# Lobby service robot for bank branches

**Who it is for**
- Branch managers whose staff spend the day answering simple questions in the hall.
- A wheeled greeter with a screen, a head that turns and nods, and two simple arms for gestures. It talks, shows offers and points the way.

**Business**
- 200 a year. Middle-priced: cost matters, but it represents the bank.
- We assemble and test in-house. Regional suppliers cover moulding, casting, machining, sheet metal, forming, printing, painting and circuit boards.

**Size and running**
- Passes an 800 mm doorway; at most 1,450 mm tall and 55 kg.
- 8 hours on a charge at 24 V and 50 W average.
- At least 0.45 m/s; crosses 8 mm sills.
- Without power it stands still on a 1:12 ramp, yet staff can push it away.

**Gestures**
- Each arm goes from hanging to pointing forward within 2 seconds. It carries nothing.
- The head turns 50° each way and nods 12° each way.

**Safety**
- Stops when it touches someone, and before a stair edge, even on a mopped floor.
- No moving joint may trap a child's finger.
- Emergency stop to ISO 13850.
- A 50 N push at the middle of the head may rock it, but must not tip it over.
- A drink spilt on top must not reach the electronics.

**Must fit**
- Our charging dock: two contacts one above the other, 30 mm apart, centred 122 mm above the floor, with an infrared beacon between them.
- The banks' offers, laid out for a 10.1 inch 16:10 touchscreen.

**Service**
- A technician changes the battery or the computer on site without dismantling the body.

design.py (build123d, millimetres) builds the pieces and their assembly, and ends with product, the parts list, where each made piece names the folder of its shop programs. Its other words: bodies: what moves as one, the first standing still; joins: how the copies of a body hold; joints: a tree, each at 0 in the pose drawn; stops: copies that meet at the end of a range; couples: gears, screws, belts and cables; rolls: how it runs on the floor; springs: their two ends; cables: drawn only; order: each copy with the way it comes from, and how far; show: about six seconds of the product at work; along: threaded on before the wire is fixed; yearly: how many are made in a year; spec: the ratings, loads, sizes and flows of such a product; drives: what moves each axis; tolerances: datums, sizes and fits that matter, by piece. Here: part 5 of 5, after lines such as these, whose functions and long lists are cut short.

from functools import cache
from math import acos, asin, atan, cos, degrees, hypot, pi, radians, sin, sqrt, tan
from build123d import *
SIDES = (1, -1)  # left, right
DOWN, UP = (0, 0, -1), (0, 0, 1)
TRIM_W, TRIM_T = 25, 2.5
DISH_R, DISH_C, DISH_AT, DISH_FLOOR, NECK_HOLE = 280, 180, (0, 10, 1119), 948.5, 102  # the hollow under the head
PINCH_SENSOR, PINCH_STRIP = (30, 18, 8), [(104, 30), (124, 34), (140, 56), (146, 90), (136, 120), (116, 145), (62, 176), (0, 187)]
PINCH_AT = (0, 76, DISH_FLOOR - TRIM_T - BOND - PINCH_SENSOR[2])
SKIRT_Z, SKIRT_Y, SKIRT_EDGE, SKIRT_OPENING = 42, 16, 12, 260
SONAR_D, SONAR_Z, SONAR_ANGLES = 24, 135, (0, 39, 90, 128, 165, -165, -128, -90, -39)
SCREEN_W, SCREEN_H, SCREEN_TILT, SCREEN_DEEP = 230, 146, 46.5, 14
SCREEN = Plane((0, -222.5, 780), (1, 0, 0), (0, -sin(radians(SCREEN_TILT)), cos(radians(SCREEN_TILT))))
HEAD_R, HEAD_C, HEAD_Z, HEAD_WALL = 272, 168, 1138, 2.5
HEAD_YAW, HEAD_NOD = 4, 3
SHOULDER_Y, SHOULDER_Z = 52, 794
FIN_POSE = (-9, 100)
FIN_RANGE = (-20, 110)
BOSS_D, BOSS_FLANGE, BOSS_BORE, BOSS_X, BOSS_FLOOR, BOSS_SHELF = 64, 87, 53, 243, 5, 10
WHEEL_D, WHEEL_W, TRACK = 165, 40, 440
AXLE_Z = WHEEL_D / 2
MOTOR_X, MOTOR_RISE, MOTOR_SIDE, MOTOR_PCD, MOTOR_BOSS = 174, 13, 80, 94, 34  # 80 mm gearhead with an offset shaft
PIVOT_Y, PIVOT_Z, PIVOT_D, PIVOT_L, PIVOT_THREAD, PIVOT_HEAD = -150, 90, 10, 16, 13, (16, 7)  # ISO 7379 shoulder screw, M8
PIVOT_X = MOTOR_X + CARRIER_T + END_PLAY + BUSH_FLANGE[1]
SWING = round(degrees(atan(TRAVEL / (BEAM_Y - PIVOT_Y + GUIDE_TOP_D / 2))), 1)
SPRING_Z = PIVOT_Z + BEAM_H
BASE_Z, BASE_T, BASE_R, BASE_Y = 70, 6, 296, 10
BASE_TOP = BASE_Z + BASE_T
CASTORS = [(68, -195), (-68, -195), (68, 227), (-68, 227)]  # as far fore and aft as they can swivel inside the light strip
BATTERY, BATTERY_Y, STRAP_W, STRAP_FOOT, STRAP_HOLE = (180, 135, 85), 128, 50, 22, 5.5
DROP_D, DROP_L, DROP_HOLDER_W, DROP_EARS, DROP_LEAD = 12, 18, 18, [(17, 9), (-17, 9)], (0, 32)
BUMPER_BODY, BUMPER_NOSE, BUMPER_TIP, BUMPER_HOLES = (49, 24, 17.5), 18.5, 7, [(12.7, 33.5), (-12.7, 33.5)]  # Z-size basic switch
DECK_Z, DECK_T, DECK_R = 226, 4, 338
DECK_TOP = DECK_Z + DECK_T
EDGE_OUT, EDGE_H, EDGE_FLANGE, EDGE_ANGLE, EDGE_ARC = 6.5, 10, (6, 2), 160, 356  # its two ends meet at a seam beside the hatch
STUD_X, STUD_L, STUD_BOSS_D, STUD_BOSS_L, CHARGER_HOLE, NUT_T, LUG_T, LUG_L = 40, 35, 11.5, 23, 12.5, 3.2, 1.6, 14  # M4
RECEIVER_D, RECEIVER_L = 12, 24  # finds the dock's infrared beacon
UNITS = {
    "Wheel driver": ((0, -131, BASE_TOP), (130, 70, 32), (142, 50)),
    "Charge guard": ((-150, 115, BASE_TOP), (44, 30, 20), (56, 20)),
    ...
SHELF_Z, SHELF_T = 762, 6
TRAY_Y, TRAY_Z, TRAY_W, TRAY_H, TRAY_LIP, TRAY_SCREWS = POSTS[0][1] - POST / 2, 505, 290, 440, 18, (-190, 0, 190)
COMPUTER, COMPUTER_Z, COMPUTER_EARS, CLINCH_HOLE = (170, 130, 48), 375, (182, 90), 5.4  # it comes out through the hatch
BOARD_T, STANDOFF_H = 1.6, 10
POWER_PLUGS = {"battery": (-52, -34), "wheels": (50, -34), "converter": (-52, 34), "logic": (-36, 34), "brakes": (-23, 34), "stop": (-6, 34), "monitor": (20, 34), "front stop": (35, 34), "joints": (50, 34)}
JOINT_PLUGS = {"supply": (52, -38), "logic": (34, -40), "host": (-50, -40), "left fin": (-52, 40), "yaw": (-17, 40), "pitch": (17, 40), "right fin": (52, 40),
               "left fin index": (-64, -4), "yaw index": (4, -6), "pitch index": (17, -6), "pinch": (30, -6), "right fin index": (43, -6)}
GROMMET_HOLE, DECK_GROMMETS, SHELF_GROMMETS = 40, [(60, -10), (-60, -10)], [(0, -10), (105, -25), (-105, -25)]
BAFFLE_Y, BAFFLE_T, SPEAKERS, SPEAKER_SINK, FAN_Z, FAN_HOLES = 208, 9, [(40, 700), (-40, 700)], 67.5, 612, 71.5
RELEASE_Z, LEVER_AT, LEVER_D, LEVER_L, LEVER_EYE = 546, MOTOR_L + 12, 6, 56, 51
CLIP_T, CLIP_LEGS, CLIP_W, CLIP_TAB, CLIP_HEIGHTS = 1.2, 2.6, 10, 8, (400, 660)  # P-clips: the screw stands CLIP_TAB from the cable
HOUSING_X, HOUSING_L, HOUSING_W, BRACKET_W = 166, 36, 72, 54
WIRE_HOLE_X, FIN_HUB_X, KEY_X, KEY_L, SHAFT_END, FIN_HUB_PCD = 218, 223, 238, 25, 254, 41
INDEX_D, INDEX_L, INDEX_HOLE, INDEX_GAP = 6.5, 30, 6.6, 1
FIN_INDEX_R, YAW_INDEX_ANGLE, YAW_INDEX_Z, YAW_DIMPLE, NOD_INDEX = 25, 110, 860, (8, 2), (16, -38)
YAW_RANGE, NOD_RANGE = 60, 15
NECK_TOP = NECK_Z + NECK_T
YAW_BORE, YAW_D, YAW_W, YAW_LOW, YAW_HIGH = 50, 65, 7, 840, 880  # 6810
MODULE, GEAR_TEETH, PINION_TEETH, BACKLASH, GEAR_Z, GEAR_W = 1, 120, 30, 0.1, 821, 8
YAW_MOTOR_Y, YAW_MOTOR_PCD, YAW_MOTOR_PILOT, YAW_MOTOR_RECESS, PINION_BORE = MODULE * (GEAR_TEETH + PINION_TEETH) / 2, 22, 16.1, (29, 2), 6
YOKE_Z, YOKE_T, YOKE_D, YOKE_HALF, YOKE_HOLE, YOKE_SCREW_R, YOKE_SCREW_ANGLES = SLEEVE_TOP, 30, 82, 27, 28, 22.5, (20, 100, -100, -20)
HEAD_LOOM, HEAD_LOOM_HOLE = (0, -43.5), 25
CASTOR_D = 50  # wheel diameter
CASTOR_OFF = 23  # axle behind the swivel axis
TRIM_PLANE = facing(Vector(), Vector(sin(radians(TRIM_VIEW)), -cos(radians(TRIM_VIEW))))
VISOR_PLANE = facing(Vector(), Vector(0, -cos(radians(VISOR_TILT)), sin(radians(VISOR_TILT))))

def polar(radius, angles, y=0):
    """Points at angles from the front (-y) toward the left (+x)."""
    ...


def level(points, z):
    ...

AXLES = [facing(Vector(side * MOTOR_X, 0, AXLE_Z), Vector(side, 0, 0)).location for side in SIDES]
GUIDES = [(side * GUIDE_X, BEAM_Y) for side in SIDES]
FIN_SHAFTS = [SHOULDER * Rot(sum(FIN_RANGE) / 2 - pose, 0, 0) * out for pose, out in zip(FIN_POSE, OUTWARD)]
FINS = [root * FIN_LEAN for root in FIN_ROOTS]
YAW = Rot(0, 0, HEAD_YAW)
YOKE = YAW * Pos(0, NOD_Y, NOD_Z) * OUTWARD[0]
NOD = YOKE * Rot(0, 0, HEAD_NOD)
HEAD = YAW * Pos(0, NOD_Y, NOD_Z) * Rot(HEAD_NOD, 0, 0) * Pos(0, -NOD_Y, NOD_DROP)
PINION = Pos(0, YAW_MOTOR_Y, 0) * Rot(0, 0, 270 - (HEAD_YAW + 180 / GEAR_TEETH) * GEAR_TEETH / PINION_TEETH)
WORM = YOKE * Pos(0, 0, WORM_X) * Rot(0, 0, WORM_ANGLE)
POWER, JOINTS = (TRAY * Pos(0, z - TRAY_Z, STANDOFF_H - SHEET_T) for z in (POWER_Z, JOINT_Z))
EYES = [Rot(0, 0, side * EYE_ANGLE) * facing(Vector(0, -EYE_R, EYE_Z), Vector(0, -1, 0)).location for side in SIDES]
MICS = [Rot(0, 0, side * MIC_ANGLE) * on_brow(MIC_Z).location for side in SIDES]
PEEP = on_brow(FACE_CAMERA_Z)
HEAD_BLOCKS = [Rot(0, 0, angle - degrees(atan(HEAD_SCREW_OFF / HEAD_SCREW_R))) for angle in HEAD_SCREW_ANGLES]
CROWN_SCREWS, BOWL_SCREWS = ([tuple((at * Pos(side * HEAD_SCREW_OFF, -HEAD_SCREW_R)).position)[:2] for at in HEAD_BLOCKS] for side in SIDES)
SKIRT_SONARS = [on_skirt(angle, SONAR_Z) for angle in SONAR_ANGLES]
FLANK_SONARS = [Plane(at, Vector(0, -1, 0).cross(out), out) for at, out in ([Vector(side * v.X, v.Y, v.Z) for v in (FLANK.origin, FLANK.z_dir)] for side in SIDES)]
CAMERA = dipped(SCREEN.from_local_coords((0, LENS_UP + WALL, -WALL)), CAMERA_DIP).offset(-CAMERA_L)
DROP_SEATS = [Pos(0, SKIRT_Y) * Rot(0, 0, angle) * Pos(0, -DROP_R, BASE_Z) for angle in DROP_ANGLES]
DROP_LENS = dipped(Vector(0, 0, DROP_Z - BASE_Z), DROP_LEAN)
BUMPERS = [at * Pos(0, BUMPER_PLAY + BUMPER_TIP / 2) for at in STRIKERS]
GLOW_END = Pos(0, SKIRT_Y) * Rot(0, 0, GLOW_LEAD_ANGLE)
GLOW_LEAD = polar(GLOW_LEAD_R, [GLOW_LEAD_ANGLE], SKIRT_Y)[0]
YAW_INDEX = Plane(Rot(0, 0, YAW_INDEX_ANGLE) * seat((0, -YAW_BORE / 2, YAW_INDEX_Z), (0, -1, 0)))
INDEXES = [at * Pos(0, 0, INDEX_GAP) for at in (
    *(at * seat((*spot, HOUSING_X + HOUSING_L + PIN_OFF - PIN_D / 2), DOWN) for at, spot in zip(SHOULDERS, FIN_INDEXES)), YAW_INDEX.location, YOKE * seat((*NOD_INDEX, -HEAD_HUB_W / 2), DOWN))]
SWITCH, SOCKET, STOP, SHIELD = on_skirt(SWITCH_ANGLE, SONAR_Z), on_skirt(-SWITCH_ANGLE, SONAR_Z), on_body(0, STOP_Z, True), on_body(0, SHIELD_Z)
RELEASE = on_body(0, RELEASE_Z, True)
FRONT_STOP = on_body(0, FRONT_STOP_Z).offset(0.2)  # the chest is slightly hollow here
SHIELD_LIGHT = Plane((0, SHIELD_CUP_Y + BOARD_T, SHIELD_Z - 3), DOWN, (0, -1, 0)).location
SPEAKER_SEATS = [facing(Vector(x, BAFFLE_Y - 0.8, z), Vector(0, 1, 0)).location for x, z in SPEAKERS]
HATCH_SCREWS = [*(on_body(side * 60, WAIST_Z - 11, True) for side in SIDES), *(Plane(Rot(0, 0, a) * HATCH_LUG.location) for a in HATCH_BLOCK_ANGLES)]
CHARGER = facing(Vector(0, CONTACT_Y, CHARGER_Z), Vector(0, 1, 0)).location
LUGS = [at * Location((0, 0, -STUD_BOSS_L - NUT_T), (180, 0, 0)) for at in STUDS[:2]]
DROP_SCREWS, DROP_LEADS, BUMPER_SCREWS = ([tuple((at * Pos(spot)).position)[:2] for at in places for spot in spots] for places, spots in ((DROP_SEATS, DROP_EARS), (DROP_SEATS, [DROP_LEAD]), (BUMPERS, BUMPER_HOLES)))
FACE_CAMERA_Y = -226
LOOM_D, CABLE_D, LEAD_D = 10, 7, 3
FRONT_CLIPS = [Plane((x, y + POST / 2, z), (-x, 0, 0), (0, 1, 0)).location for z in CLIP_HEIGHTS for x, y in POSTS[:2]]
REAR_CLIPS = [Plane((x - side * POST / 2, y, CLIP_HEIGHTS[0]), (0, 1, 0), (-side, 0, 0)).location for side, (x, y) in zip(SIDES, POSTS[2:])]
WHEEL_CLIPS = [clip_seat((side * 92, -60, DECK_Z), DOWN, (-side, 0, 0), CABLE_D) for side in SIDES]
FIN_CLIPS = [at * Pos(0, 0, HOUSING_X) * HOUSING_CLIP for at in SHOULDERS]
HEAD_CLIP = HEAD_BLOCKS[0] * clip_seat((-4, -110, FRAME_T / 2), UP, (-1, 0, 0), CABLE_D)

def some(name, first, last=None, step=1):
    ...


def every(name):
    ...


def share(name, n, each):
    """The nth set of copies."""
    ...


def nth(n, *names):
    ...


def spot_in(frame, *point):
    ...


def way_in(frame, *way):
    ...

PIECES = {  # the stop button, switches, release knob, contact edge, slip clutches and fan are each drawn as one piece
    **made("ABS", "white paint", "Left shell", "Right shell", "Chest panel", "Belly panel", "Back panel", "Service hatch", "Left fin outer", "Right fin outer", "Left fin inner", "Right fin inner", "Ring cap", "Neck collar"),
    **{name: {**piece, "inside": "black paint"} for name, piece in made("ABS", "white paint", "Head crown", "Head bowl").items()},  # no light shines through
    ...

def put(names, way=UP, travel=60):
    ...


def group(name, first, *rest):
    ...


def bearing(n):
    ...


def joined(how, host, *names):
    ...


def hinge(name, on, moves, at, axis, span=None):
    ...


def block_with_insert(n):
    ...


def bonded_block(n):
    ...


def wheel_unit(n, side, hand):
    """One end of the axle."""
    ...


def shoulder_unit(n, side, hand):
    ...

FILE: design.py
def side_shell(n, side, hand):
    name, blocks = hand.title(), range(3 * n, 3 * n + 3)
    return [
        group(f"{hand} shell", f"{name} shell-1", *(step for k in blocks for step in (block_with_insert(k), bonded_block(k))),
              put(f"{name} shoulder block-1", (-side, 0, 0), 150), put(f"Sonar-{n}", tuple(FLANK_SONARS[n - 1].z_dir)), put(f"{name} trim-1", (side * TRIM_PLANE.z_dir.X, TRIM_PLANE.z_dir.Y, 0))),
        put(f"@{hand} shell", (side, 0, 0), 300), put(some("Mount screw", blocks[0], blocks[-1]), DOWN), put(share("Side shell screw", n, 2), UP, 240)]


def fin_unit(n, side, hand):
    name, out, inward = hand.title(), way_in(FINS[n - 1], 0, 0, 1), way_in(FINS[n - 1], 0, 0, -1)
    return [
        group(f"{hand} fin", f"Fin boss-{n}", put(f"Fin hub-{n}", (side, 0, 0), 100), put(share("Wave washer", n, 4), (-side, 0, 0)), put(share("Fin hub screw", n, 4), (-side, 0, 0)), put(f"{name} fin inner-1", (-side, 0, 0)),
              group(f"{hand} fin face", f"{name} fin outer-1", put(f"{name} fin post-1", inward)), put(f"@{hand} fin face", out), put(f"Fin tip screw-{n}", inward)),
        put(f"@{hand} fin", (side, 0, 0), 100), put(f"Fin set screw, thread lock-{n}", way_in(FIN_SHAFTS[n - 1], 0, 1, 0)), put(f"Ring board-{n}", out), put(share("Ring board screw", n, 2), out),
        group(f"{hand} lens", f"Ring diffuser-{n}", put(f"Shoulder ring-{n}", out), put(f"Ring cap-{n}", out)), put(f"@{hand} lens", out)]


def head_blocks(first, way):
    return [step for k in range(first, first + 4) for step in (group(f"head block {k}", f"Head block-{k}", put(f"Head insert-{k}", way)), put(f"@head block {k}", way_in(HEAD * HEAD_BLOCKS[k - first], 0, 1, 0)))]


HANDS = ((1, 1, "left"), (2, -1, "right"))
FRONT, BACK = (0, -1, 0), (0, 1, 0)
CROWNWARD, CHINWARD, FACEWARD = way_in(HEAD, 0, 0, 1), way_in(HEAD, 0, 0, -1), way_in(HEAD, *VISOR_PLANE.z_dir)
YOKE_LEFT, YOKE_RIGHT = way_in(YOKE, 0, 0, 1), way_in(YOKE, 0, 0, -1)
ORDER = [  # the cables are laid and plugged as each unit goes in, which is not listed
    {"put": ["Base plate-1"]}, put(some("Base grommet", 1, len(DROP_LEADS) + 1)),
    *(put(nth(k, "Castor plate", "Castor fork", "Castor wheel"), DOWN) for k in range(1, 5)),
    *({"put": share("Castor screw, thread lock", k, 2), "path": [(0, 0, -14), (SIDES[1 - k % 2] * 12, 0, 0), (0, 0, -70)]} for k in range(1, 9)),
    *(step for k, at in enumerate(DROP_SEATS, 1) for step in (group(f"drop sensor {k}", f"Drop sensor holder-{k}", put(f"Drop sensor-{k}", way_in(at, *DROP_LENS.z_dir))), put(f"@drop sensor {k}", DOWN))),
    put(every("Drop sensor screw"), DOWN), *(put(nth(k, "Skirt mount stud", "Skirt mount rubber", "Skirt mount nut"), DOWN) for k in range(1, 7)), put(some("Bumper switch", 1, 4)), put(every("Bumper screw")),
    put(some("Dowel pin", 8, 9)), put(nth(1, "Wheel driver", "Charge guard")), put(some("Unit screw, thread lock", 1, 8)),
    group("axle", "Axle beam-1", *(step for hand in HANDS for step in wheel_unit(*hand))),
    put("@axle", UP, 200), put(some("Base screw", 1, 6), DOWN), put(some("Wheel spring", 1, 2), UP, 140),
    put(some("Deck spacer", 1, 6)), put(some("Base screw", 7, 12), DOWN),
    put("Battery-1", UP, 200), group("strap", "Battery strap-1", put("Battery pad-1", DOWN, 100)), put("@strap", UP, 120), put(every("Strap screw")),
    group("deck", "Deck-1", put(some("Deck grommet", 1, 2)), put(nth(1, "Converter", "Base controller", "Amplifier")), put(some("Unit screw, thread lock", 9, 20)), put(some("Post", 1, 4)), put(some("Post screw", 1, 4), DOWN),
          put(some("Cable clip", 1, 2), DOWN), put(some("Clip screw", 5, 6), DOWN), put("Contact edge-1", DOWN)),
    put("@deck"), put(every("Deck screw")),
    *(put(some("Slot nut", k, 6, 3), UP, 480) for k in (1, 2, 3)), *(put(share("Clip nut", k, 2), UP, 400) for k in (1, 2, 3)),
    put(some("Loom clip", 1, 4), BACK), put(some("Clip screw", 1, 4), BACK), *(put(copy, (-side, 0, 0)) for n, side, _ in HANDS for copy in (f"Cable clip-{2 + n}", f"Clip screw-{6 + n}")),
    group("tray", "Electronics tray-1", put(some("Board standoff", 1, 8) + some("Computer nut", 1, 4), FRONT), put(nth(1, "Power board", "Joint board"), BACK), put(every("Board screw"), BACK)),
    put("@tray", FRONT, 150), put(every("Tray screw"), FRONT),
    group("shoulders", "Shoulder plate-1", put(some("Shoulder grommet", 1, 3) + some("Locating pin", 1, 8)), *(step for hand in HANDS for step in shoulder_unit(*hand)), put(some("Neck spacer", 1, 4)), put(some("Neck spacer screw", 1, 4), DOWN)),
    put("@shoulders"), put(some("Post screw", 5, 8)),
    group("neck", "Neck housing-1", put(nth(1, "Yaw bearing outer ring", "Yaw bearing inner ring"), DOWN), put(nth(2, "Yaw bearing outer ring", "Yaw bearing inner ring")), put(some("Dowel pin", 5, 6)), put(some("Stop buffer", 5, 6)),
          put("Neck plate-1", DOWN), put(every("Neck housing screw"), DOWN), put(some("Cover spacer", 1, 2)), put(every("Cover spacer screw"), DOWN),
          put(nth(1, "Yaw motor", "Yaw motor shaft")), put(every("Yaw motor screw, thread lock"), DOWN), put("Yaw pinion-1", DOWN), put("Pinion set screw, thread lock-1", way_in(PINION, 1, 0, 0), 15),
          group("sleeve", "Neck sleeve-1", put("Dowel pin-7", way_in(YAW, *FRONT))), put("@sleeve"), put("Gear hub-1", DOWN), put("Yaw gear-1", DOWN), put("Clutch spring-1", DOWN), put(every("Gear screw, thread lock"), DOWN),
          put("Index sensor-3", tuple(YAW_INDEX.z_dir))),
    put("@neck"), put(some("Neck spacer screw", 5, 8)),
    group("front", "Chest panel-1", put("Front joiner-1", BACK), put("Belly panel-1", FRONT), *(step for k in (1, 2) for step in (block_with_insert(k), bonded_block(k))),
          put("Shield cup-1", BACK), put("Shield lens-1", tuple(SHIELD.z_dir)), put("Shield board-1", BACK), put(every("Shield board screw"), BACK),
          put("Emergency stop button-2", tuple(FRONT_STOP.z_dir)), put("Panel nut-5", tuple(-FRONT_STOP.z_dir)), put("Stop contact block-2", tuple(-FRONT_STOP.z_dir)),
          *(step for k in (1, 2) for step in (group(f"rail {k}", f"Screen rail-{k}", put(f"Shell insert-{k}", DOWN)), put(f"@rail {k}", tuple(-SCREEN.z_dir)))),
          group("screen", "Touchscreen-1", put("Screen seal-1", tuple(SCREEN.z_dir))), put("@screen", tuple(SCREEN.z_dir)), put(every("Screen screw"), tuple(-SCREEN.z_dir)),
          *(put(copy, tuple(-CAMERA.z_dir), 40) for copy in nth(1, "Camera bezel", "Camera gasket", "Depth camera")), put(every("Depth camera screw"), tuple(-CAMERA.z_dir))),
    {"put": ["@front"], "path": [(0, -4, 4), (0, -450, 120)]}, put(some("Mount screw", 1, 2) + some("Shell screw", 1, 2), DOWN),
    group("back", "Back panel-1", put("Back block-1", FRONT),
          group("ledge", "Hatch ledge-1", *(put(f"Hatch insert-{k}", tuple(HATCH_SCREWS[k - 1].z_dir)) for k in (1, 2))), put("@ledge", FRONT),
          put("Speaker baffle-1", FRONT), *(put(nth(k, "Speaker frame", "Speaker magnet", "Speaker cone", "Speaker terminals"), FRONT) for k in (1, 2)), put(every("Speaker screw"), FRONT),
          put("Fan-1", FRONT), put("Finger guard-1", FRONT), put(every("Fan screw"), FRONT),
          put("Emergency stop button-1", tuple(STOP.z_dir)), put("Panel nut-1", tuple(-STOP.z_dir)), put("Stop contact block-1", tuple(-STOP.z_dir)),
          put("Brake release knob-1", tuple(RELEASE.z_dir)), put("Panel nut-4", tuple(-RELEASE.z_dir))),
    put("@back", BACK, 150), put(every("Back panel screw"), UP, 240),
    *(step for hand in HANDS for step in side_shell(*hand)),
    group("top", "Top cover-1", put("Pinch sensor-1", DOWN), put("Neck lip-1")), put("@top", UP, 150), put(every("Top cover screw")),
    group("yoke", "Yoke base-1", put(some("Locating pin", 9, 10), YOKE_LEFT), put(some("Locating pin", 11, 12), YOKE_RIGHT),
          group("plain cheek", "Plain cheek-1", put(bearing(6), YOKE_LEFT), put(some("Tie bar", 1, 2), YOKE_LEFT), put(some("Tie bar screw", 3, 4), YOKE_RIGHT), put("Nip guard-1", YOKE_LEFT), put(some("Nod buffer", 1, 2), YOKE_LEFT)),
          put("@plain cheek", YOKE_RIGHT), put(share("Cheek screw", 2, 4), YOKE_RIGHT),
          group("pitch pin", "Pitch pin-1", put("Head hub-1", YOKE_LEFT, 100), put("Cross pin-1", way_in(NOD, -1, 0, 0))), put("@pitch pin", YOKE_LEFT, 80),
          group("motor cheek", "Motor cheek-1", put(bearing(5), YOKE_RIGHT), put(some("Motor standoff", 1, 3), YOKE_LEFT), put(every("Standoff screw"), YOKE_RIGHT)),
          put("@motor cheek", YOKE_LEFT), put(share("Cheek screw", 1, 4) + some("Tie bar screw", 1, 2), YOKE_LEFT), put("Clutch guard-1", YOKE_LEFT), put("Slip clutch-3", YOKE_LEFT), put("Index sensor-4", YOKE_RIGHT),
          group("pitch motor", "Motor plate-1", put(nth(1, "Pitch motor", "Pitch motor shaft"), YOKE_LEFT), put(every("Pitch motor screw, thread lock"), YOKE_RIGHT)),
          put("@pitch motor", YOKE_LEFT), put(every("Motor plate screw"), YOKE_LEFT),
          group("head", "Head frame-1",
                *(step for k, eye in enumerate(EYES, 1) for step in (
                    group(f"eye {k}", f"Eye housing-{k}", put(f"Eye diffuser-{k}", way_in(HEAD * eye, *UP)), put(f"Eye board-{k}", way_in(HEAD * eye, *DOWN)), put(share("Eye board screw", k, 2), way_in(HEAD * eye, *DOWN))), put(f"@eye {k}", CROWNWARD))),
                put(["Face camera-1", "Head grommet-1", "Cable clip-5"], CROWNWARD), put("Clip screw-9", CROWNWARD), put(every("Eye housing screw") + every("Face camera screw"), CHINWARD),
                put("Hinge hood-1", CHINWARD), put(every("Hood screw"), CROWNWARD)),
          put("@head", CROWNWARD), put(every("Head frame screw"), CROWNWARD),
          group("bowl", "Head bowl-1", *head_blocks(5, CROWNWARD)), put("@bowl", CHINWARD, 220), put(every("Bowl screw"), CROWNWARD), put("Neck collar-1", DOWN, 100), put(every("Collar screw"), DOWN)),
    put("@yoke"), put(every("Yoke screw"), UP, 240),
    group("crown", "Head crown-1", put("Visor mask-1", tuple(-v for v in FACEWARD)), put("Visor-1", FACEWARD), put("Camera window-1", way_in(HEAD, *PEEP.z_dir)),
          *head_blocks(1, CHINWARD), *(put(f"Microphone-{k}", way_in(HEAD * MICS[k - 1], *DOWN), 20) for k in (1, 2))),
    put("@crown", CROWNWARD, 100), *({"put": [f"Crown screw-{k}"], "path": [way_in(HEAD, 0, 0, -100), way_in(HEAD, x, y, 0)]} for k, (x, y) in enumerate(CROWN_SCREWS, 1)),
    *(step for hand in HANDS for step in fin_unit(*hand)),
    *(step for k in (1, 2) for step in (group(f"hatch block {k}", f"Hatch block-{k}", put(f"Block insert-{8 + k}", DOWN), put(nth(8 + k, "Shell mount stud", "Shell mount rubber", "Shell mount nut"), DOWN), put(f"Hatch insert-{2 + k}", tuple(HATCH_SCREWS[k + 1].z_dir))), put(f"@hatch block {k}", BACK))),
    put(some("Mount screw", 9, 10), DOWN),
    group("skirt", "Skirt-1", put(some("Front striker", 1, 2) + some("Rear striker", 1, 2), UP, 120),
          *(put(f"Sonar-{k}", tuple(plane.z_dir)) for k, plane in enumerate(SKIRT_SONARS, 3)), put("Main switch-1", tuple(SWITCH.z_dir)), put("Panel nut-2", tuple(-SWITCH.z_dir)),
          put("Charging socket-1", tuple(SOCKET.z_dir)), put("Panel nut-3", tuple(-SOCKET.z_dir)), put("Charging block-1", BACK), put("Dock receiver-1", BACK),
          *(step for k in (1, 2) for step in (group(f"contact {k}", f"Charging contact-{k}", put(some("Contact stud", k, 4, 2), BACK)), put(f"@contact {k}", BACK))),
          put(some("Contact nut", 1, 4), FRONT), put(some("Ring terminal", 1, 2), FRONT), put(some("Contact nut", 5, 6), FRONT), put("Underglow strip-1", DOWN)),
    put("@skirt", DOWN, 220), put(every("Skirt screw"), DOWN),
    put("Computer-1", BACK, 480), put(every("Computer screw"), BACK, 480),
    put("Service hatch-1", BACK), *(put(f"Hatch screw-{k}", tuple(plane.z_dir)) for k, plane in enumerate(HATCH_SCREWS, 1)),
]


def lead(d, colour, *points):
    """A cable through points on the frame, or (body, point)."""
    stops = [p if isinstance(p[0], str) else ("frame", p) for p in points]
    spots = [Vector(at) for _, at in stops]
    legs = [(b - a).normalized() / (b - a).length for a, b in zip(spots, spots[1:])]
    ways = [legs[0], *(a + b for a, b in zip(legs, legs[1:])), legs[-1]]
    return {"d": d, "finish": f"{colour} rubber", "through": [[body, [round(v, 2) for v in at], [round(v, 3) for v in way.normalized()]] for (body, _), at, way in zip(stops, spots, ways)]}


def twin(*stops, d=1.3):
    """A red and a black core side by side."""
    cores, aside = {"red": [], "black": []}, Vector(1, 2, 3)
    for body, at, way in lead(d, "", *stops)["through"]:
        aside = (aside - Vector(way) * aside.dot(Vector(way))).normalized()
        for side, points in zip(SIDES, cores.values()):
            points.append([body, [round(v, 2) for v in Vector(at) + aside * side * d / 2], way])
    return [{"d": d, "finish": f"{colour} rubber", "through": points} for colour, points in cores.items()]


def rise(grommet, z, lane):
    """Upward through a grommet, in one of nine lanes."""
    x, y = grommet[0] + 8 * (lane % 3 - 1), grommet[1] + 8 * (lane // 3 - 1)
    return [(x, y, z - 14), (x, y, z + 3), (x, y, z + 20)]


def power_lane(lane):
    return rise(DECK_GROMMETS[0], DECK_Z, lane)


def signal_lane(lane):
    return rise(DECK_GROMMETS[1], DECK_Z, lane)


def shelf_lane(grommet, lane):
    return rise(SHELF_GROMMETS[grommet], SHELF_Z, lane)


def plug(frame, at):
    """Out of a board's socket."""
    return [spot_in(frame, *at, BOARD_T), spot_in(frame, *at, 24)]


def controller_port(k):
    """Out of the kth socket on the base controller's rear side."""
    return [(8 * k - 60, y, DECK_TOP + 14) for y in (-115, -95)]


def computer_port(x):
    return [(x, TRAY_Y + 28, COMPUTER_Z + COMPUTER[1] / 2 + up) for up in (0, 15)]


def clipped(clip, d, way=UP, aside=(0, 0)):
    """Through the loop of a P-clip, heading about that way."""
    points = [spot_in(clip, CLIP_TAB + d / 2 + aside[0], y, CLIP_T + d / 2 + aside[1]) for y in (-CLIP_W / 2, CLIP_W / 2)]
    return sorted(points, key=lambda p: Vector(p).dot(Vector(way)))


def up_the_post(n, aside, *heights):
    return [point for k in heights for point in clipped(FRONT_CLIPS[2 * k + n - 1], LOOM_D, UP, aside)]


def up_the_neck(lane):
    """Through the hollow sleeve, where the lead twists with the head."""
    x, y = 7 * (lane % 3 - 1), 7 * (lane // 3 - 1)
    return [*shelf_lane(0, lane), (x, y, GEAR_Z - 8), (x, y, GEAR_Z + 25), *(("neck", spot_in(YAW, x, y, z)) for z in (YOKE_Z, YOKE_Z + YOKE_T + 12))]


def into_head(lane):
    x = 6 * (lane % 3 - 1)
    return [*up_the_neck(lane), ("neck", spot_in(YAW, x, -34, 1030)), *(("head", spot_in(HEAD, x, y, z)) for y, z in ((-50, -60), (HEAD_LOOM[1], -14), (HEAD_LOOM[1], 12))),
            *(("head", spot_in(HEAD, *p)) for p in ((30, -36, 32), *clipped(HEAD_CLIP, CABLE_D, (1, 0, 0), (x / 3, abs(x) / 3 - 1)), (150, -85, 14 + x)))]


def ring_lead(n, side, hand):
    shaft, fin = FIN_SHAFTS[n - 1], f"{hand} fin"
    return twin(*controller_port(9 + n), (side * 60, -62, 280), (side * 108, -56, 330), *up_the_post(n, (2, 2.8), 0, 1), *shelf_lane(n, 4), (side * 118, 10, 826), (side * 150, 46, 826),
                *clipped(FIN_CLIPS[n - 1], LEAD_D, (side, 0, 0)), (side * 199, SHOULDER_Y, SHOULDER_Z + 44),
                *((fin, spot_in(shaft, 0, y, x)) for y, x in ((42, WIRE_HOLE_X - 5), (12, WIRE_HOLE_X), (5, WIRE_HOLE_X), (0, WIRE_HOLE_X + 6), (0, WIRE_HOLE_X + 14), (0, SHAFT_END + 10))), (fin, spot_in(FINS[n - 1], 0, 0, BOSS_SHELF)))


def sonar_tail(plane, aside=0):
    return [tuple(plane.from_local_coords((aside, 0, -deep))) for deep in (20, 34)]


def drop_tail(k, aside):
    """Out of the kth drop sensor, up through the base plate."""
    return [*(spot_in(DROP_SEATS[k] * DROP_LENS.location, aside, 0, -DROP_L - out) for out in (0, 4)), *(spot_in(DROP_SEATS[k], aside, DROP_LEAD[1], z) for z in (-8, BASE_T + 4))]


def driver_port(x):
    """Out of the wheel driver's top, and over the axle's beam and motors."""
    (_, y, z), (_, _, high), _ = UNITS["Wheel driver"]
    return [(x, y + back, z + high + up) for back, up in ((22, 0), (24, 18), (46, 46), (81, 60))]


def bumper_tail(k, aside):
    return [spot_in(BUMPERS[k], aside, BUMPER_NOSE + BUMPER_BODY[1] + out, up) for out, up in ((0, 9), (14, 14))]


def index_tail(k):
    return [spot_in(INDEXES[k], 0, 0, INDEX_L + out) for out in (0, 10)]


def pinch_port(x, y):
    return tuple(Vector(PINCH_AT) + Vector(x * PINCH_SENSOR[0], y * PINCH_SENSOR[1], PINCH_SENSOR[2]) / 2)


def under_dish(x, y, clear=TRIM_T + 1):
    return x, y, DISH_AT[2] - (DISH_C + clear) * sqrt(1 - (hypot(x, y - DISH_AT[1]) / (DISH_R + clear)) ** 2)


SONAR_RUN = sorted(zip(SONAR_ANGLES, SKIRT_SONARS), key=lambda pair: pair[0])
GUARD = Location(UNITS["Charge guard"][0])
LEVER = AXLES[0] * Pos(0, MOTOR_RISE + LEVER_EYE, -LEVER_AT)
TWIN_LEADS = [  # underglow, shield, rings, eyes, microphones
    twin(*(spot_in(GLOW_END, 0, -r, SKIRT_Z - 4) for r in (277, 256)), (*GLOW_LEAD, 56), (*GLOW_LEAD, BASE_Z), (*GLOW_LEAD, 90), (20, -180, 200), (-80, -40, 202), *signal_lane(3), (-40, -50, 276), *controller_port(4)[::-1]),
    twin((-44, -170, DECK_TOP + 28), (-44, -170, 290), (0, -230, 530), spot_in(SHIELD_LIGHT, 0, 0, -18), spot_in(SHIELD_LIGHT, 0, 0, 0)),
    *(ring_lead(*hand) for hand in HANDS),
    *(twin(*controller_port(6 + n), (side * 66, -56, 280), (side * 106, -44, 334), *up_the_post(n, (-2, 2.8), 0, 1), (side * 90, -44, 706), (side * 20, -22, 728), *into_head(1 + side),
           ("head", spot_in(HEAD * EYES[n - 1], 0, 0, -30)), ("head", spot_in(HEAD * EYES[n - 1], 0, 0, -BOARD_T))) for n, side, _ in HANDS),
    *(twin(*(("head", spot_in(HEAD * MICS[n - 1], 0, 0, -deep)) for deep in (HEAD_WALL + 4.7, 22)), *(("head", spot_in(HEAD, side * x, y, 14)) for x, y in ((170, -85), (100, -170), (34, -218), (18, -220)))) for n, side, _ in HANDS),
]

# Rails
#   24 V battery, 20 A fused in the pack -> main switch -> power board (F1 15 A).
#   The charging contacts and the hand charger's socket feed the pack's charge port, 8 A, through the charge guard, which keeps both dead and reports a charger.
#   24 V drives, behind two 16 A relays in series; each coil is fed through one NC contact of each stop button, in series: wheel driver 7.6 A, joint board 3 A (F2 5 A).
#     The relays hold only while the base controller's heartbeat runs. It ends that at a bump, a drop or a runaway wheel, and a controller that hangs ends it too.
#     They stay open after any stop. On a reset the base controller tests each for a weld and precharges the rail, which then closes them.
#   24 V logic, 2.5 A (F3 5 A) -> converter -> 12 V 8 A: computer 1.7 A, screen 0.5 A, amplifier 1 A, base controller with lights and fan 1.2 A; 5 V 3 A: the base's sensors.
#     It also feeds the joint board's controller and sensors, 0.1 A, which stay on in a stop, and, through the stop buttons and a switch that opens with the relays, the wheel brakes, 0.3 A.
# Loads
#   Wheel motors with Hall sensors, encoders and brakes: wheel driver, one hybrid cable each. The driver holds the pull to 125 N.
#   Shoulder steppers and encoders: joint board, A4988 modules, 1.2 A. Yaw and pitch motors and encoders: joint board, DRV8871, held to 0.5 and 0.9 A.
#   Index sensors: joint board; each joint takes its zero anew whenever it passes its place of rest. Pinch sensor: joint board, which halts the head and levels it.
#   Sonars with the dock receiver, drop sensors, bumper switches, contact edge, charge guard, the power board's monitor lines with the battery's voltage: base controller.
#     It slows to 0.1 m/s within half a metre of what sonars or depth camera see, and when it backs.
#   Underglow, eye, ring and shield boards, fan, wheel driver's bus: base controller.
#   Screen, depth camera, face camera with its microphones, amplifier's input, joint board (RS-232), base controller: computer.
CABLES = [  # a sheathed cable is drawn as one, with all its cores and its return in it
    lead(7, "red", (78, BATTERY_Y + BATTERY[1] / 2, 140), (80, 225, 140), spot_in(SWITCH.location, 4, 0, -50), spot_in(SWITCH.location, 4, 0, -28)),
    lead(7, "red", spot_in(SWITCH.location, -4, 0, -28), spot_in(SWITCH.location, -4, 0, -50), (110, 200, 165), (106, 60, 172), (74, 6, 182), *power_lane(8), (66, -14, 430), (54, -38, 484), *plug(POWER, POWER_PLUGS["battery"])[::-1]),
    *(lead(3.5, colour, *(spot_in(at, LUG_L + out, 0, 2.2) for out in (0, 15)), (-40, 304, at.position.Z), (-120, 240, at.position.Z), spot_in(GUARD, x, 45, 14), spot_in(GUARD, x, 15, 12)) for at, colour, x in zip(LUGS, ("red", "black"), (2, 12))),
    lead(6, "red", *(spot_in(SOCKET.location, 0, 0, -deep) for deep in (24, 50)), spot_in(GUARD, -12, 50, 16), spot_in(GUARD, -12, 15, 12)),
    lead(3, "grey", spot_in(GUARD, -10, 0, 20), spot_in(GUARD, -6, -6, 60), (-100, 30, 186), *signal_lane(6), (-20, -30, 270), *controller_port(9)[::-1]),
    lead(6, "red", spot_in(GUARD, 10, 0, 20), spot_in(GUARD, 14, 0, 46), spot_in(GUARD, 40, 0, 64), (-BATTERY[0] / 2, GUARD.position.Y, 140)),
    lead(6, "red", *driver_port(0), (30, -8, 182), *power_lane(6), (20, -12, 280), (-90, -36, 320), *up_the_post(2, (0, -1.8), 0), (-100, -42, 456), (-60, -38, 484), *plug(POWER, POWER_PLUGS["wheels"])[::-1]),
    *(lead(7, "black", (side * 48, -150, BASE_TOP + 32), (side * 50, -148, 140), (side * 84, -106, 202), *clipped(WHEEL_CLIPS[n - 1], CABLE_D, BACK),
           *(("axle", (side * 92, y, z)) for y, z in ((-8, 198), (0, 160), (0, AXLE_Z + MOTOR_RISE + 38)))) for n, side, _ in HANDS),
    lead(5, "grey", *(spot_in(RELEASE.location, 0, 0, -deep) for deep in (50, 80)), (64, 120, 496), (104, 78, 420), (102, 56, 310), (86, 46, DECK_TOP), (84, 42, 190),  # the brake release's sheath, then its wire
         *(("axle", spot_in(LEVER, *p)) for p in ((18, 8, 32), (0, 0, 12), (0, 0, LEVER_D / 2)))),
    {**lead(1.5, "", *(("axle", spot_in(LEVER, 0, 0, x)) for x in (LEVER_D / 2, 2 * (LEVER_AT - MOTOR_X) - LEVER_D / 2))), "finish": "steel"},
    lead(5, "red", *plug(POWER, POWER_PLUGS["converter"]), (98, -42, 530), *up_the_post(1, (0, -1.8), 0)[::-1], (104, -48, 310), (100, -90, 262), (96, -200, 256), (82, -235, 250), (65, -235, 250)),
    lead(5, "red", *plug(POWER, POWER_PLUGS["joints"]), (-51, -42, 583), *plug(JOINTS, JOINT_PLUGS["supply"])[::-1]),
    lead(3, "red", *plug(POWER, POWER_PLUGS["logic"]), (0, -42, 583), *plug(JOINTS, JOINT_PLUGS["logic"])[::-1]),
    lead(3, "yellow", *driver_port(10), (40, -22, 186), *power_lane(0), (40, -20, 430), (26, -36, 530), *plug(POWER, POWER_PLUGS["brakes"])[::-1]),
    lead(4, "grey", *controller_port(12), (30, -40, 280), (0, -26, 430), (-18, -36, 530), *plug(POWER, POWER_PLUGS["monitor"])[::-1]),
    lead(4, "yellow", *plug(POWER, POWER_PLUGS["stop"]), (-30, -25, 620), *shelf_lane(2, 2), (-96, 10, 826), (-92, 100, 826), (-44, 142, 808), spot_in(STOP.location, 0, 0, -62), spot_in(STOP.location, 0, 0, -47)),
    lead(4, "yellow", *plug(POWER, POWER_PLUGS["front stop"]), (-70, -36, 540), (-134, -36, 545), (-168, -76, 552), (-150, -140, 580), (-70, -205, 640), spot_in(FRONT_STOP.location, 0, 0, -66), spot_in(FRONT_STOP.location, 0, 0, -47)),
    lead(5, "orange", (45, -235, DECK_TOP + 34), (45, -232, 282), (45, -190, 290), (45, -130, 272), (45, -90, 270), (45, -68, 290), (45, -68, COMPUTER_Z - COMPUTER[1] / 2)),
    lead(4, "orange", (-65, -235, 248), (-80, -235, 248), (-96, -192, 248), (-80, -150, 246), (-65, -150, 246)),
    lead(4, "grey", *controller_port(15), (64, -68, 280), (64, -68, COMPUTER_Z - COMPUTER[1] / 2)),
    lead(4, "orange", *controller_port(14), (100, -40, 244), (104, 60, 240), (104, 190, 242), (60, 236, 246), (20, 230, 244), (16, 245, 244)),
    lead(3, "grey", (-70, -68, COMPUTER_Z - COMPUTER[1] / 2), (-70, -68, 290), (-100, -30, 260), (-104, 60, 240), (-104, 190, 242), (-60, 236, 246), (-20, 230, 244), (-16, 245, 244)),
    *(lead(1.8, colour, (x * 0.6 + side, 270, DECK_TOP + 24), (x + side, 266, 262), (x * 2.8 + side, 215, 266), (x * 2.8 + side, 145, 330), *clipped(clip, CABLE_D, UP, (side, 1.8)),
           (x * 2 + side, 156, 640), spot_in(at, -3 * side, -28, -50), spot_in(at, -3 * side, -27, -20.5)) for (x, _), at, clip in zip(SPEAKERS, SPEAKER_SEATS, REAR_CLIPS) for side, colour in zip(SIDES, ("red", "black"))),
    lead(2.5, "green", (-45, -235, DECK_TOP + 34), (-48, -240, 276), (-71, -260, 268), (-71, -260, DECK_TOP + 7)),  # 0 V to the frame
    lead(3, "black", *controller_port(13), (96, -44, 256), (104, 40, 256), (106, 120, 310), *clipped(REAR_CLIPS[0], CABLE_D, UP, (0, -1)), (50, 186, 520), (30, 195, FAN_Z - 55), (30, 195, FAN_Z - 40)),
    lead(4, "grey", *driver_port(-10), (-40, -22, 184), *signal_lane(2), *controller_port(6)[::-1]),
    lead(3, "grey", *sonar_tail(SKIRT_SONARS[0]), (-40, -160, 195), (-60, -45, 196), *signal_lane(1), *controller_port(5)[::-1]),
    *(lead(3, "grey", *sonar_tail(here, 5), *level(polar(288, (a + 8, (a + b) / 2, b - 8)), 146), *sonar_tail(there, -5)[::-1]) for (a, here), (b, there) in zip(SONAR_RUN, SONAR_RUN[1:])),
    *(lead(3, "grey", *sonar_tail(plane), (side * 140, -160, 480), (side * 70, -150, 310), (side * 56, -150, DECK_TOP + 28)) for side, plane in zip(SIDES, FLANK_SONARS)),
    lead(3, "grey", *sonar_tail(SKIRT_SONARS[4], 5), (40, 284, 126), *(spot_in(CHARGER, 0, 0, -RECEIVER_L - out) for out in (22, 0))),
    *(lead(2.5, "blue", *drop_tail(k, 1.5), spot_in(DROP_SEATS[k], 24, 32, 46), spot_in(DROP_SEATS[k + 1], -24, 32, 46), *drop_tail(k + 1, -1.5)[::-1]) for k in (0, 1, 3, 4)),
    lead(2.5, "blue", *drop_tail(0, -1.5), (-120, -110, 140), (-84, -34, 188), *signal_lane(0), (-60, -50, 262), *controller_port(0)[::-1]),
    lead(2.5, "blue", *drop_tail(5, 1.5), (-166, 110, 130), (-84, 22, 180), *signal_lane(7), (-36, -50, 271), *controller_port(3)[::-1]),
    *(lead(2.5, "yellow", *bumper_tail(k, way * 10), *((side * 110, way * y, 118) for side in SIDES), *bumper_tail(3 - k, -way * 10)[::-1]) for k, way, y in ((0, -1, 190), (1, 1, 212))),
    lead(2.5, "yellow", *bumper_tail(3, -10), (-104, -140, 150), (-72, -36, 184), *signal_lane(4), (-52, -50, 265), *controller_port(1)[::-1]),
    lead(2.5, "yellow", *bumper_tail(2, 10), (-160, 130, 160), (-76, 24, 178), *signal_lane(5), (-44, -50, 268), *controller_port(2)[::-1]),
    lead(3, "yellow", *level(polar(DECK_R + EDGE_OUT / 2, (-EDGE_ANGLE, -EDGE_ANGLE - 1)), DECK_Z - 3), (-96, 310, 218), (-106, 200, 214), (-104, 60, 204), (-58, 14, 196), *signal_lane(8),
         (-76, -40, 262), (-84, -112, 252), (-76, -128, 246), (-65, -128, 246)),
    *(lead(2.5, "blue", *plug(JOINTS, JOINT_PLUGS[f"{hand} fin index"]), (side * 100, -26, 706), *shelf_lane(n, 4 + side), (side * 142, 4, 806), *index_tail(n - 1)[::-1]) for n, side, hand in HANDS),
    lead(2.5, "blue", *plug(JOINTS, JOINT_PLUGS["yaw index"]), (30, -36, 660), (92, -30, 716), *shelf_lane(1, 1), (104, -6, 848), (84, 26, YAW_INDEX_Z), *index_tail(2)[::-1]),
    lead(2.5, "blue", *plug(JOINTS, JOINT_PLUGS["pitch index"]), (-12, -14, 690), *up_the_neck(6), *(("neck", p) for p in (spot_in(YAW, -12, 36, 1002), spot_in(YAW, -42, 56, 1022), spot_in(YAW, -68, 48, 1048), *index_tail(3)[::-1]))),
    lead(2.5, "blue", *plug(JOINTS, JOINT_PLUGS["pinch"]), (-90, -34, 712), *shelf_lane(2, 1), (-104, -6, 850), (-60, 104, 900), pinch_port(0, 3), pinch_port(0, 1)),
    lead(1.5, "black", pinch_port(1, 0), (60, 66, PINCH_AT[2] + 4), *(under_dish(x, y) for x, y in PINCH_STRIP), *(under_dish(-x, y) for x, y in PINCH_STRIP[-2::-1]), (-60, 66, PINCH_AT[2] + 4), pinch_port(-1, 0)),  # the flat sensing strip
    lead(4, "grey", *computer_port(78), (86, -50, 500), (80, -45, 590), *plug(JOINTS, JOINT_PLUGS["host"])[::-1]),
    lead(6, "black", *computer_port(-78), (-104, -54, 520), *up_the_post(2, (0, -1.8), 1), (-102, -60, 712), (-70, -90, 744), (-30, -150, 738), spot_in(SCREEN.location, 0, -30, -44), spot_in(SCREEN.location, 0, -30, -SCREEN_DEEP)),
    lead(4, "black", *computer_port(68), (104, -56, 520), *up_the_post(1, (-2.1, -1.4), 1), (100, -60, 714), (40, -92, 745), (20, -98, 790), spot_in(CAMERA.location, 20, -24, -28), spot_in(CAMERA.location, 20, 0, -12), spot_in(CAMERA.location, 20, 0, 0)),
    *(lead(5, "black", *plug(JOINTS, JOINT_PLUGS[f"{hand} fin"]), (side * 85, -35, 712), *shelf_lane(n, 7), (side * 76, 0, 804), (side * 38, 12, SHOULDER_Z), (side * 36, SHOULDER_Y - 21, SHOULDER_Z)) for n, side, hand in HANDS),
    lead(4, "black", *plug(JOINTS, JOINT_PLUGS["yaw"]), (70, -42, 722), *shelf_lane(1, 0), (96, 0, 850), (70, 70, 912), (32, YAW_MOTOR_Y, 920), (12.5, YAW_MOTOR_Y, 920)),
    lead(4, "black", *plug(JOINTS, JOINT_PLUGS["pitch"]), (-4, -14, 710), *up_the_neck(7), *(("neck", spot_in(YAW, *p)) for p in ((0, 40, 1005), (34, 98, 1036))), ("neck", spot_in(WORM, 100, 0, -12)), ("neck", spot_in(WORM, 100, 0, 2.5))),
    lead(4, "black", *computer_port(58), (98, -50, 510), *up_the_post(1, (2.1, -1.4), 1), (88, -48, 702), (14, -24, 724), *into_head(1),
         ("head", spot_in(HEAD, 120, -140, 26)), ("head", spot_in(HEAD, 10, -180, 26)), ("head", spot_in(HEAD, 0, FACE_CAMERA_Y + 15, 26))),
    *(core for pair in TWIN_LEADS for core in pair),
]

product = {
    "name": "Bank lobby service robot",
    "yearly": 200,
    "pieces": PIECES,
    "bodies": {  # each slip clutch, the yaw gear on its hub, and the skirt and each shell on its mounts lies within one body, as it does until it is forced
        "frame": ["Base plate-1"],
        "axle": ["Axle beam-1"] + [copy for n in (1, 2) for copy in nth(n, "Wheel carrier", "Wheel gearmotor", "Pivot screw, thread lock")] + every("Gearmotor screw, thread lock") + every("Beam screw, thread lock"),
        **{f"{hand} wheel": nth(n, "Wheel motor shaft", "Wheel hub", "Axle washer", "Axle screw, thread lock", "Wheel rim", "Tyre") + share("Wheel screw, thread lock", n, 4) for n, _, hand in HANDS},
        **{f"castor fork {k}": [f"Castor fork-{k}"] for k in range(1, 5)},
        **{f"castor wheel {k}": [f"Castor wheel-{k}"] for k in range(1, 5)},
        **{f"{hand} fin": nth(n, "Shoulder shaft", "Shoulder motor shaft", "Slip clutch", "Circlip", "Fin key", "Shaft grommet", "Shoulder stop pin", "Fin hub", "Fin boss", "Ring board", "Ring diffuser", "Shoulder ring", "Ring cap", "Fin set screw, thread lock", "Fin tip screw")
           + [f"{hand.title()} fin {part}-1" for part in ("outer", "inner", "post")] + share("Bearing inner ring", n, 2) + share("Wave washer", n, 4) + share("Fin hub screw", n, 4) + share("Ring board screw", n, 2) for n, _, hand in HANDS},
        "pinion": nth(1, "Yaw motor shaft", "Yaw pinion", "Pinion set screw, thread lock"),
        "neck": nth(1, "Neck sleeve", "Gear hub", "Yaw gear", "Clutch spring", "Yoke base", "Motor cheek", "Plain cheek", "Neck collar", "Motor plate", "Pitch motor", "Nip guard", "Clutch guard")
                + ["Dowel pin-7", "Index sensor-4"] + some("Motor standoff", 1, 3) + some("Locating pin", 9, 12)
                + [copy for n in (1, 2) for copy in nth(n, "Yaw bearing inner ring", "Tie bar", "Nod buffer")] + some("Bearing outer ring", 5, 6)
                + [copy for name in ("Gear screw, thread lock", "Yoke screw", "Cheek screw", "Tie bar screw", "Collar screw", "Pitch motor screw, thread lock", "Motor plate screw", "Standoff screw") for copy in every(name)],
        "head": nth(1, "Pitch pin", "Pitch motor shaft", "Cross pin", "Head hub", "Head frame", "Hinge hood", "Head grommet", "Head bowl", "Head crown", "Visor", "Camera window", "Visor mask", "Face camera") + ["Slip clutch-3", "Cable clip-5", "Clip screw-9"] + some("Bearing inner ring", 5, 6)
                + some("Head block", 1, 8) + some("Head insert", 1, 8) + [copy for n in (1, 2) for copy in nth(n, "Eye housing", "Eye board", "Eye diffuser", "Microphone")]
                + [copy for name in ("Head frame screw", "Hood screw", "Bowl screw", "Crown screw", "Face camera screw", "Eye housing screw", "Eye board screw") for copy in every(name)],
    },
    "joins": [
        *(join for n, _, hand in HANDS for join in (
            *joined("press", f"Pivot block-{n}", f"Pivot bush-{n}"),
            *joined("press", f"Guide post-{n}", *some("Rebound pad", n, 4, 2)),
            *joined("press", f"Shoulder housing-{n}", *share("Bearing outer ring", n, 2), *share("Dowel pin", n, 2)),
            *joined("press", f"Shoulder shaft-{n}", *nth(n, "Shoulder stop pin", "Shaft grommet")),
            *joined("glue", f"Shoulder shaft-{n}", *share("Bearing inner ring", n, 2)),
            *joined("glue", f"Shoulder housing-{n}", f"Index sensor-{n}"),
            *joined("press", f"Charging contact-{n}", *some("Contact stud", n, 4, 2)),
            *joined("clamp", f"Slip clutch-{n}", *nth(n, "Shoulder shaft", "Shoulder motor shaft")),
            *joined("glue", f"{hand.title()} fin inner-1", f"Fin boss-{n}"),
            *joined("glue", f"{hand.title()} fin outer-1", f"{hand.title()} fin inner-1", f"{hand.title()} fin post-1", f"Fin boss-{n}"),
            *joined("glue", f"Fin boss-{n}", f"Ring diffuser-{n}"),  # taped, so that the lens peels off for the board
            *joined("glue", f"Ring diffuser-{n}", *nth(n, "Shoulder ring", "Ring cap")),
            *joined("glue", f"{hand.title()} shell-1", f"{hand.title()} trim-1", f"{hand.title()} shoulder block-1", *some("Shell block", 3 * n, 3 * n + 2)),
            *joined("snap", f"{hand.title()} shell-1", f"Sonar-{n}"),
            *joined("press", f"Screen rail-{n}", f"Shell insert-{n}"),
            *joined("press", f"Hatch block-{n}", f"Block insert-{8 + n}", f"Hatch insert-{2 + n}"),
            *joined("glue", f"Eye housing-{n}", f"Eye diffuser-{n}"))),
        *([f"{insert}-{k}", f"{block}-{k}", "press"] for insert, block in (("Block insert", "Shell block"), ("Head insert", "Head block")) for k in range(1, 9)),
        *([f"Drop sensor-{k}", f"Drop sensor holder-{k}", "glue"] for k in range(1, len(DROP_SEATS) + 1)),
        *joined("press", "Electronics tray-1", *some("Board standoff", 1, 8), *some("Computer nut", 1, 4)),
        *joined("press", "Shoulder plate-1", *some("Locating pin", 1, 8)),
        *joined("press", "Yoke base-1", *some("Locating pin", 9, 12)),
        *joined("glue", "Plain cheek-1", "Index sensor-4", "Nip guard-1"),
        *joined("glue", "Motor cheek-1", "Clutch guard-1"),
        *joined("glue", "Deck-1", "Contact edge-1"),
        *joined("glue", "Touchscreen-1", "Screen seal-1"),
        *joined("glue", "Top cover-1", "Pinch sensor-1", "Neck lip-1"),
        *joined("glue", "Visor-1", "Camera window-1"),
        *joined("glue", "Charging block-1", "Dock receiver-1"),
        *joined("glue", "Battery strap-1", "Battery pad-1"),
        *joined("press", "Base plate-1", *some("Dowel pin", 8, 9)),
        *([f"Stop buffer-{k}", f"Dowel pin-{k}", "press"] for k in range(1, 7)),
        *([f"Nod buffer-{k}", f"Tie bar-{k}", "press"] for k in (1, 2)),
        *joined("press", "Neck housing-1", *some("Dowel pin", 5, 6)),
        *joined("glue", "Neck housing-1", *some("Yaw bearing outer ring", 1, 2), "Index sensor-3"),
        *joined("glue", "Neck sleeve-1", *some("Yaw bearing inner ring", 1, 2)),
        *joined("press", "Neck sleeve-1", "Dowel pin-7"),
        *joined("press", "Motor cheek-1", "Bearing outer ring-5"),
        *joined("press", "Plain cheek-1", "Bearing outer ring-6"),
        *joined("press", "Pitch pin-1", "Cross pin-1"),
        *joined("glue", "Pitch pin-1", *some("Bearing inner ring", 5, 6)),
        *joined("clamp", "Slip clutch-3", *nth(1, "Pitch pin", "Pitch motor shaft")),
        *joined("glue", "Head crown-1", "Visor mask-1", *some("Head block", 1, 4), *some("Microphone", 1, 2)),
        *joined("glue", "Visor mask-1", "Visor-1"),
        *joined("glue", "Head bowl-1", *some("Head block", 5, 8)),
        *joined("glue", "Chest panel-1", "Front joiner-1", "Shield cup-1", "Shield lens-1", "Camera bezel-1", *some("Screen rail", 1, 2)),
        *joined("glue", "Belly panel-1", "Front joiner-1", *some("Shell block", 1, 2)),
        *joined("glue", "Back panel-1", "Back block-1", "Hatch ledge-1", "Speaker baffle-1"),
        *joined("press", "Hatch ledge-1", *some("Hatch insert", 1, 2)),
        *joined("clamp", "Emergency stop button-1", "Stop contact block-1"),
        *joined("clamp", "Emergency stop button-2", "Stop contact block-2"),
        *joined("snap", "Skirt-1", *some("Sonar", 3, 11)),
        *joined("glue", "Skirt-1", "Charging block-1", "Underglow strip-1", *some("Front striker", 1, 2), *some("Rear striker", 1, 2)),
    ],
    "joints": [
        hinge("suspension", "frame", "axle", [PIVOT_X, PIVOT_Y, PIVOT_Z], [1, 0, 0], [-SWING, SWING]),
        *(hinge(f"{hand} wheel", "axle", f"{hand} wheel", [side * TRACK / 2, 0, AXLE_Z], [1, 0, 0]) for _, side, hand in HANDS),
        *(hinge(f"castor swivel {k}", "frame", f"castor fork {k}", [x, y, BASE_Z], UP) for k, (x, y) in enumerate(CASTORS, 1)),
        *(hinge(f"castor wheel {k}", f"castor fork {k}", f"castor wheel {k}", [x, y + CASTOR_OFF, CASTOR_D / 2], [1, 0, 0]) for k, (x, y) in enumerate(CASTORS, 1)),
        *(hinge(f"{hand} shoulder", "frame", f"{hand} fin", [side * HOUSING_X, SHOULDER_Y, SHOULDER_Z], [-1, 0, 0], [end - FIN_POSE[n - 1] for end in FIN_RANGE]) for n, side, hand in HANDS),
        hinge("head yaw", "frame", "neck", [0, 0, YAW_HIGH], UP, [-YAW_RANGE - HEAD_YAW, YAW_RANGE - HEAD_YAW]),
        hinge("yaw pinion", "frame", "pinion", [0, YAW_MOTOR_Y, NECK_TOP], UP),
        hinge("head pitch", "neck", "head", spot_in(YOKE, 0, 0, 0), YOKE_LEFT, [-NOD_RANGE - HEAD_NOD, NOD_RANGE - HEAD_NOD]),
    ],
    "stops": [{"joint": "suspension", "at": at, "between": ["Axle beam-1", pad]} for at, pad in ((-SWING, "Rebound pad-1"), (SWING, "Rebound pad-3"))],
    "couples": [{"follows": "yaw pinion", "drive": "head yaw", "ratio": -GEAR_TEETH / PINION_TEETH, "between": ["Yaw pinion-1", "Yaw gear-1"]}],
    "springs": [{"copy": f"Wheel spring-{k}", "from": ["axle", [x, y, SPRING_Z]], "to": ["frame", [x, y, DECK_Z]]} for k, (x, y) in enumerate(GUIDES, 1)],
    "drives": [
        *({"joint": f"{hand} wheel", "by": nth(n, "Wheel gearmotor", "Wheel motor shaft"), "rated": 7.6, "peak": 14, "speed": 360, "brake": True} for n, _, hand in HANDS),
        *({"joint": f"{hand} shoulder", "by": nth(n, "Shoulder motor", "Shoulder motor shaft"), "rated": 3.5, "peak": 4.5, "speed": 60, "brake": False} for n, _, hand in HANDS),
        {"joint": "head yaw", "by": nth(1, "Yaw motor", "Yaw motor shaft"), "rated": 2, "peak": 3.5, "speed": 60, "brake": False},
        {"joint": "head pitch", "by": nth(1, "Pitch motor", "Pitch motor shaft"), "rated": 3.5, "peak": 5.5, "speed": 40, "brake": False},  # the worm locks itself
    ],
    "rolls": {"along": FRONT, "wheels": [*([f"{hand} wheel", f"Tyre-{n}"] for n, _, hand in HANDS), *([f"castor wheel {k}", f"Castor wheel-{k}"] for k in range(1, 5))]},
    "cables": CABLES,
    "order": ORDER,
    "show": [
        {"light": True, "move": {"roll": 450, "right shoulder": -100, "left shoulder": 9}, "seconds": 1.8},
        {"move": {"head pitch": 12, "head yaw": 25, "left shoulder": 50}, "seconds": 0.9},
        {"move": {"head pitch": -14, "head yaw": 45, "left shoulder": 110}, "seconds": 1.1},
        {"move": {"head pitch": 0, "head yaw": -45, "left shoulder": 0, "right shoulder": 0}, "seconds": 1.9},
        {"move": {"head yaw": 0, "roll": 0}, "seconds": 1.3},
    ],
    "tolerances": {  # each pair's dowel holes are reamed through both pieces once they are screwed together
        "together": [["Shoulder plate", "Shoulder housing"], ["Shoulder plate", "Motor bracket"], ["Yoke base", "Plain cheek"], ["Yoke base", "Motor cheek"]],
    },
    "spec": {"grams": 45000, "size": [None, 700, 1300], "volts": 24, "watts": 50, "run_hours": 8},
}
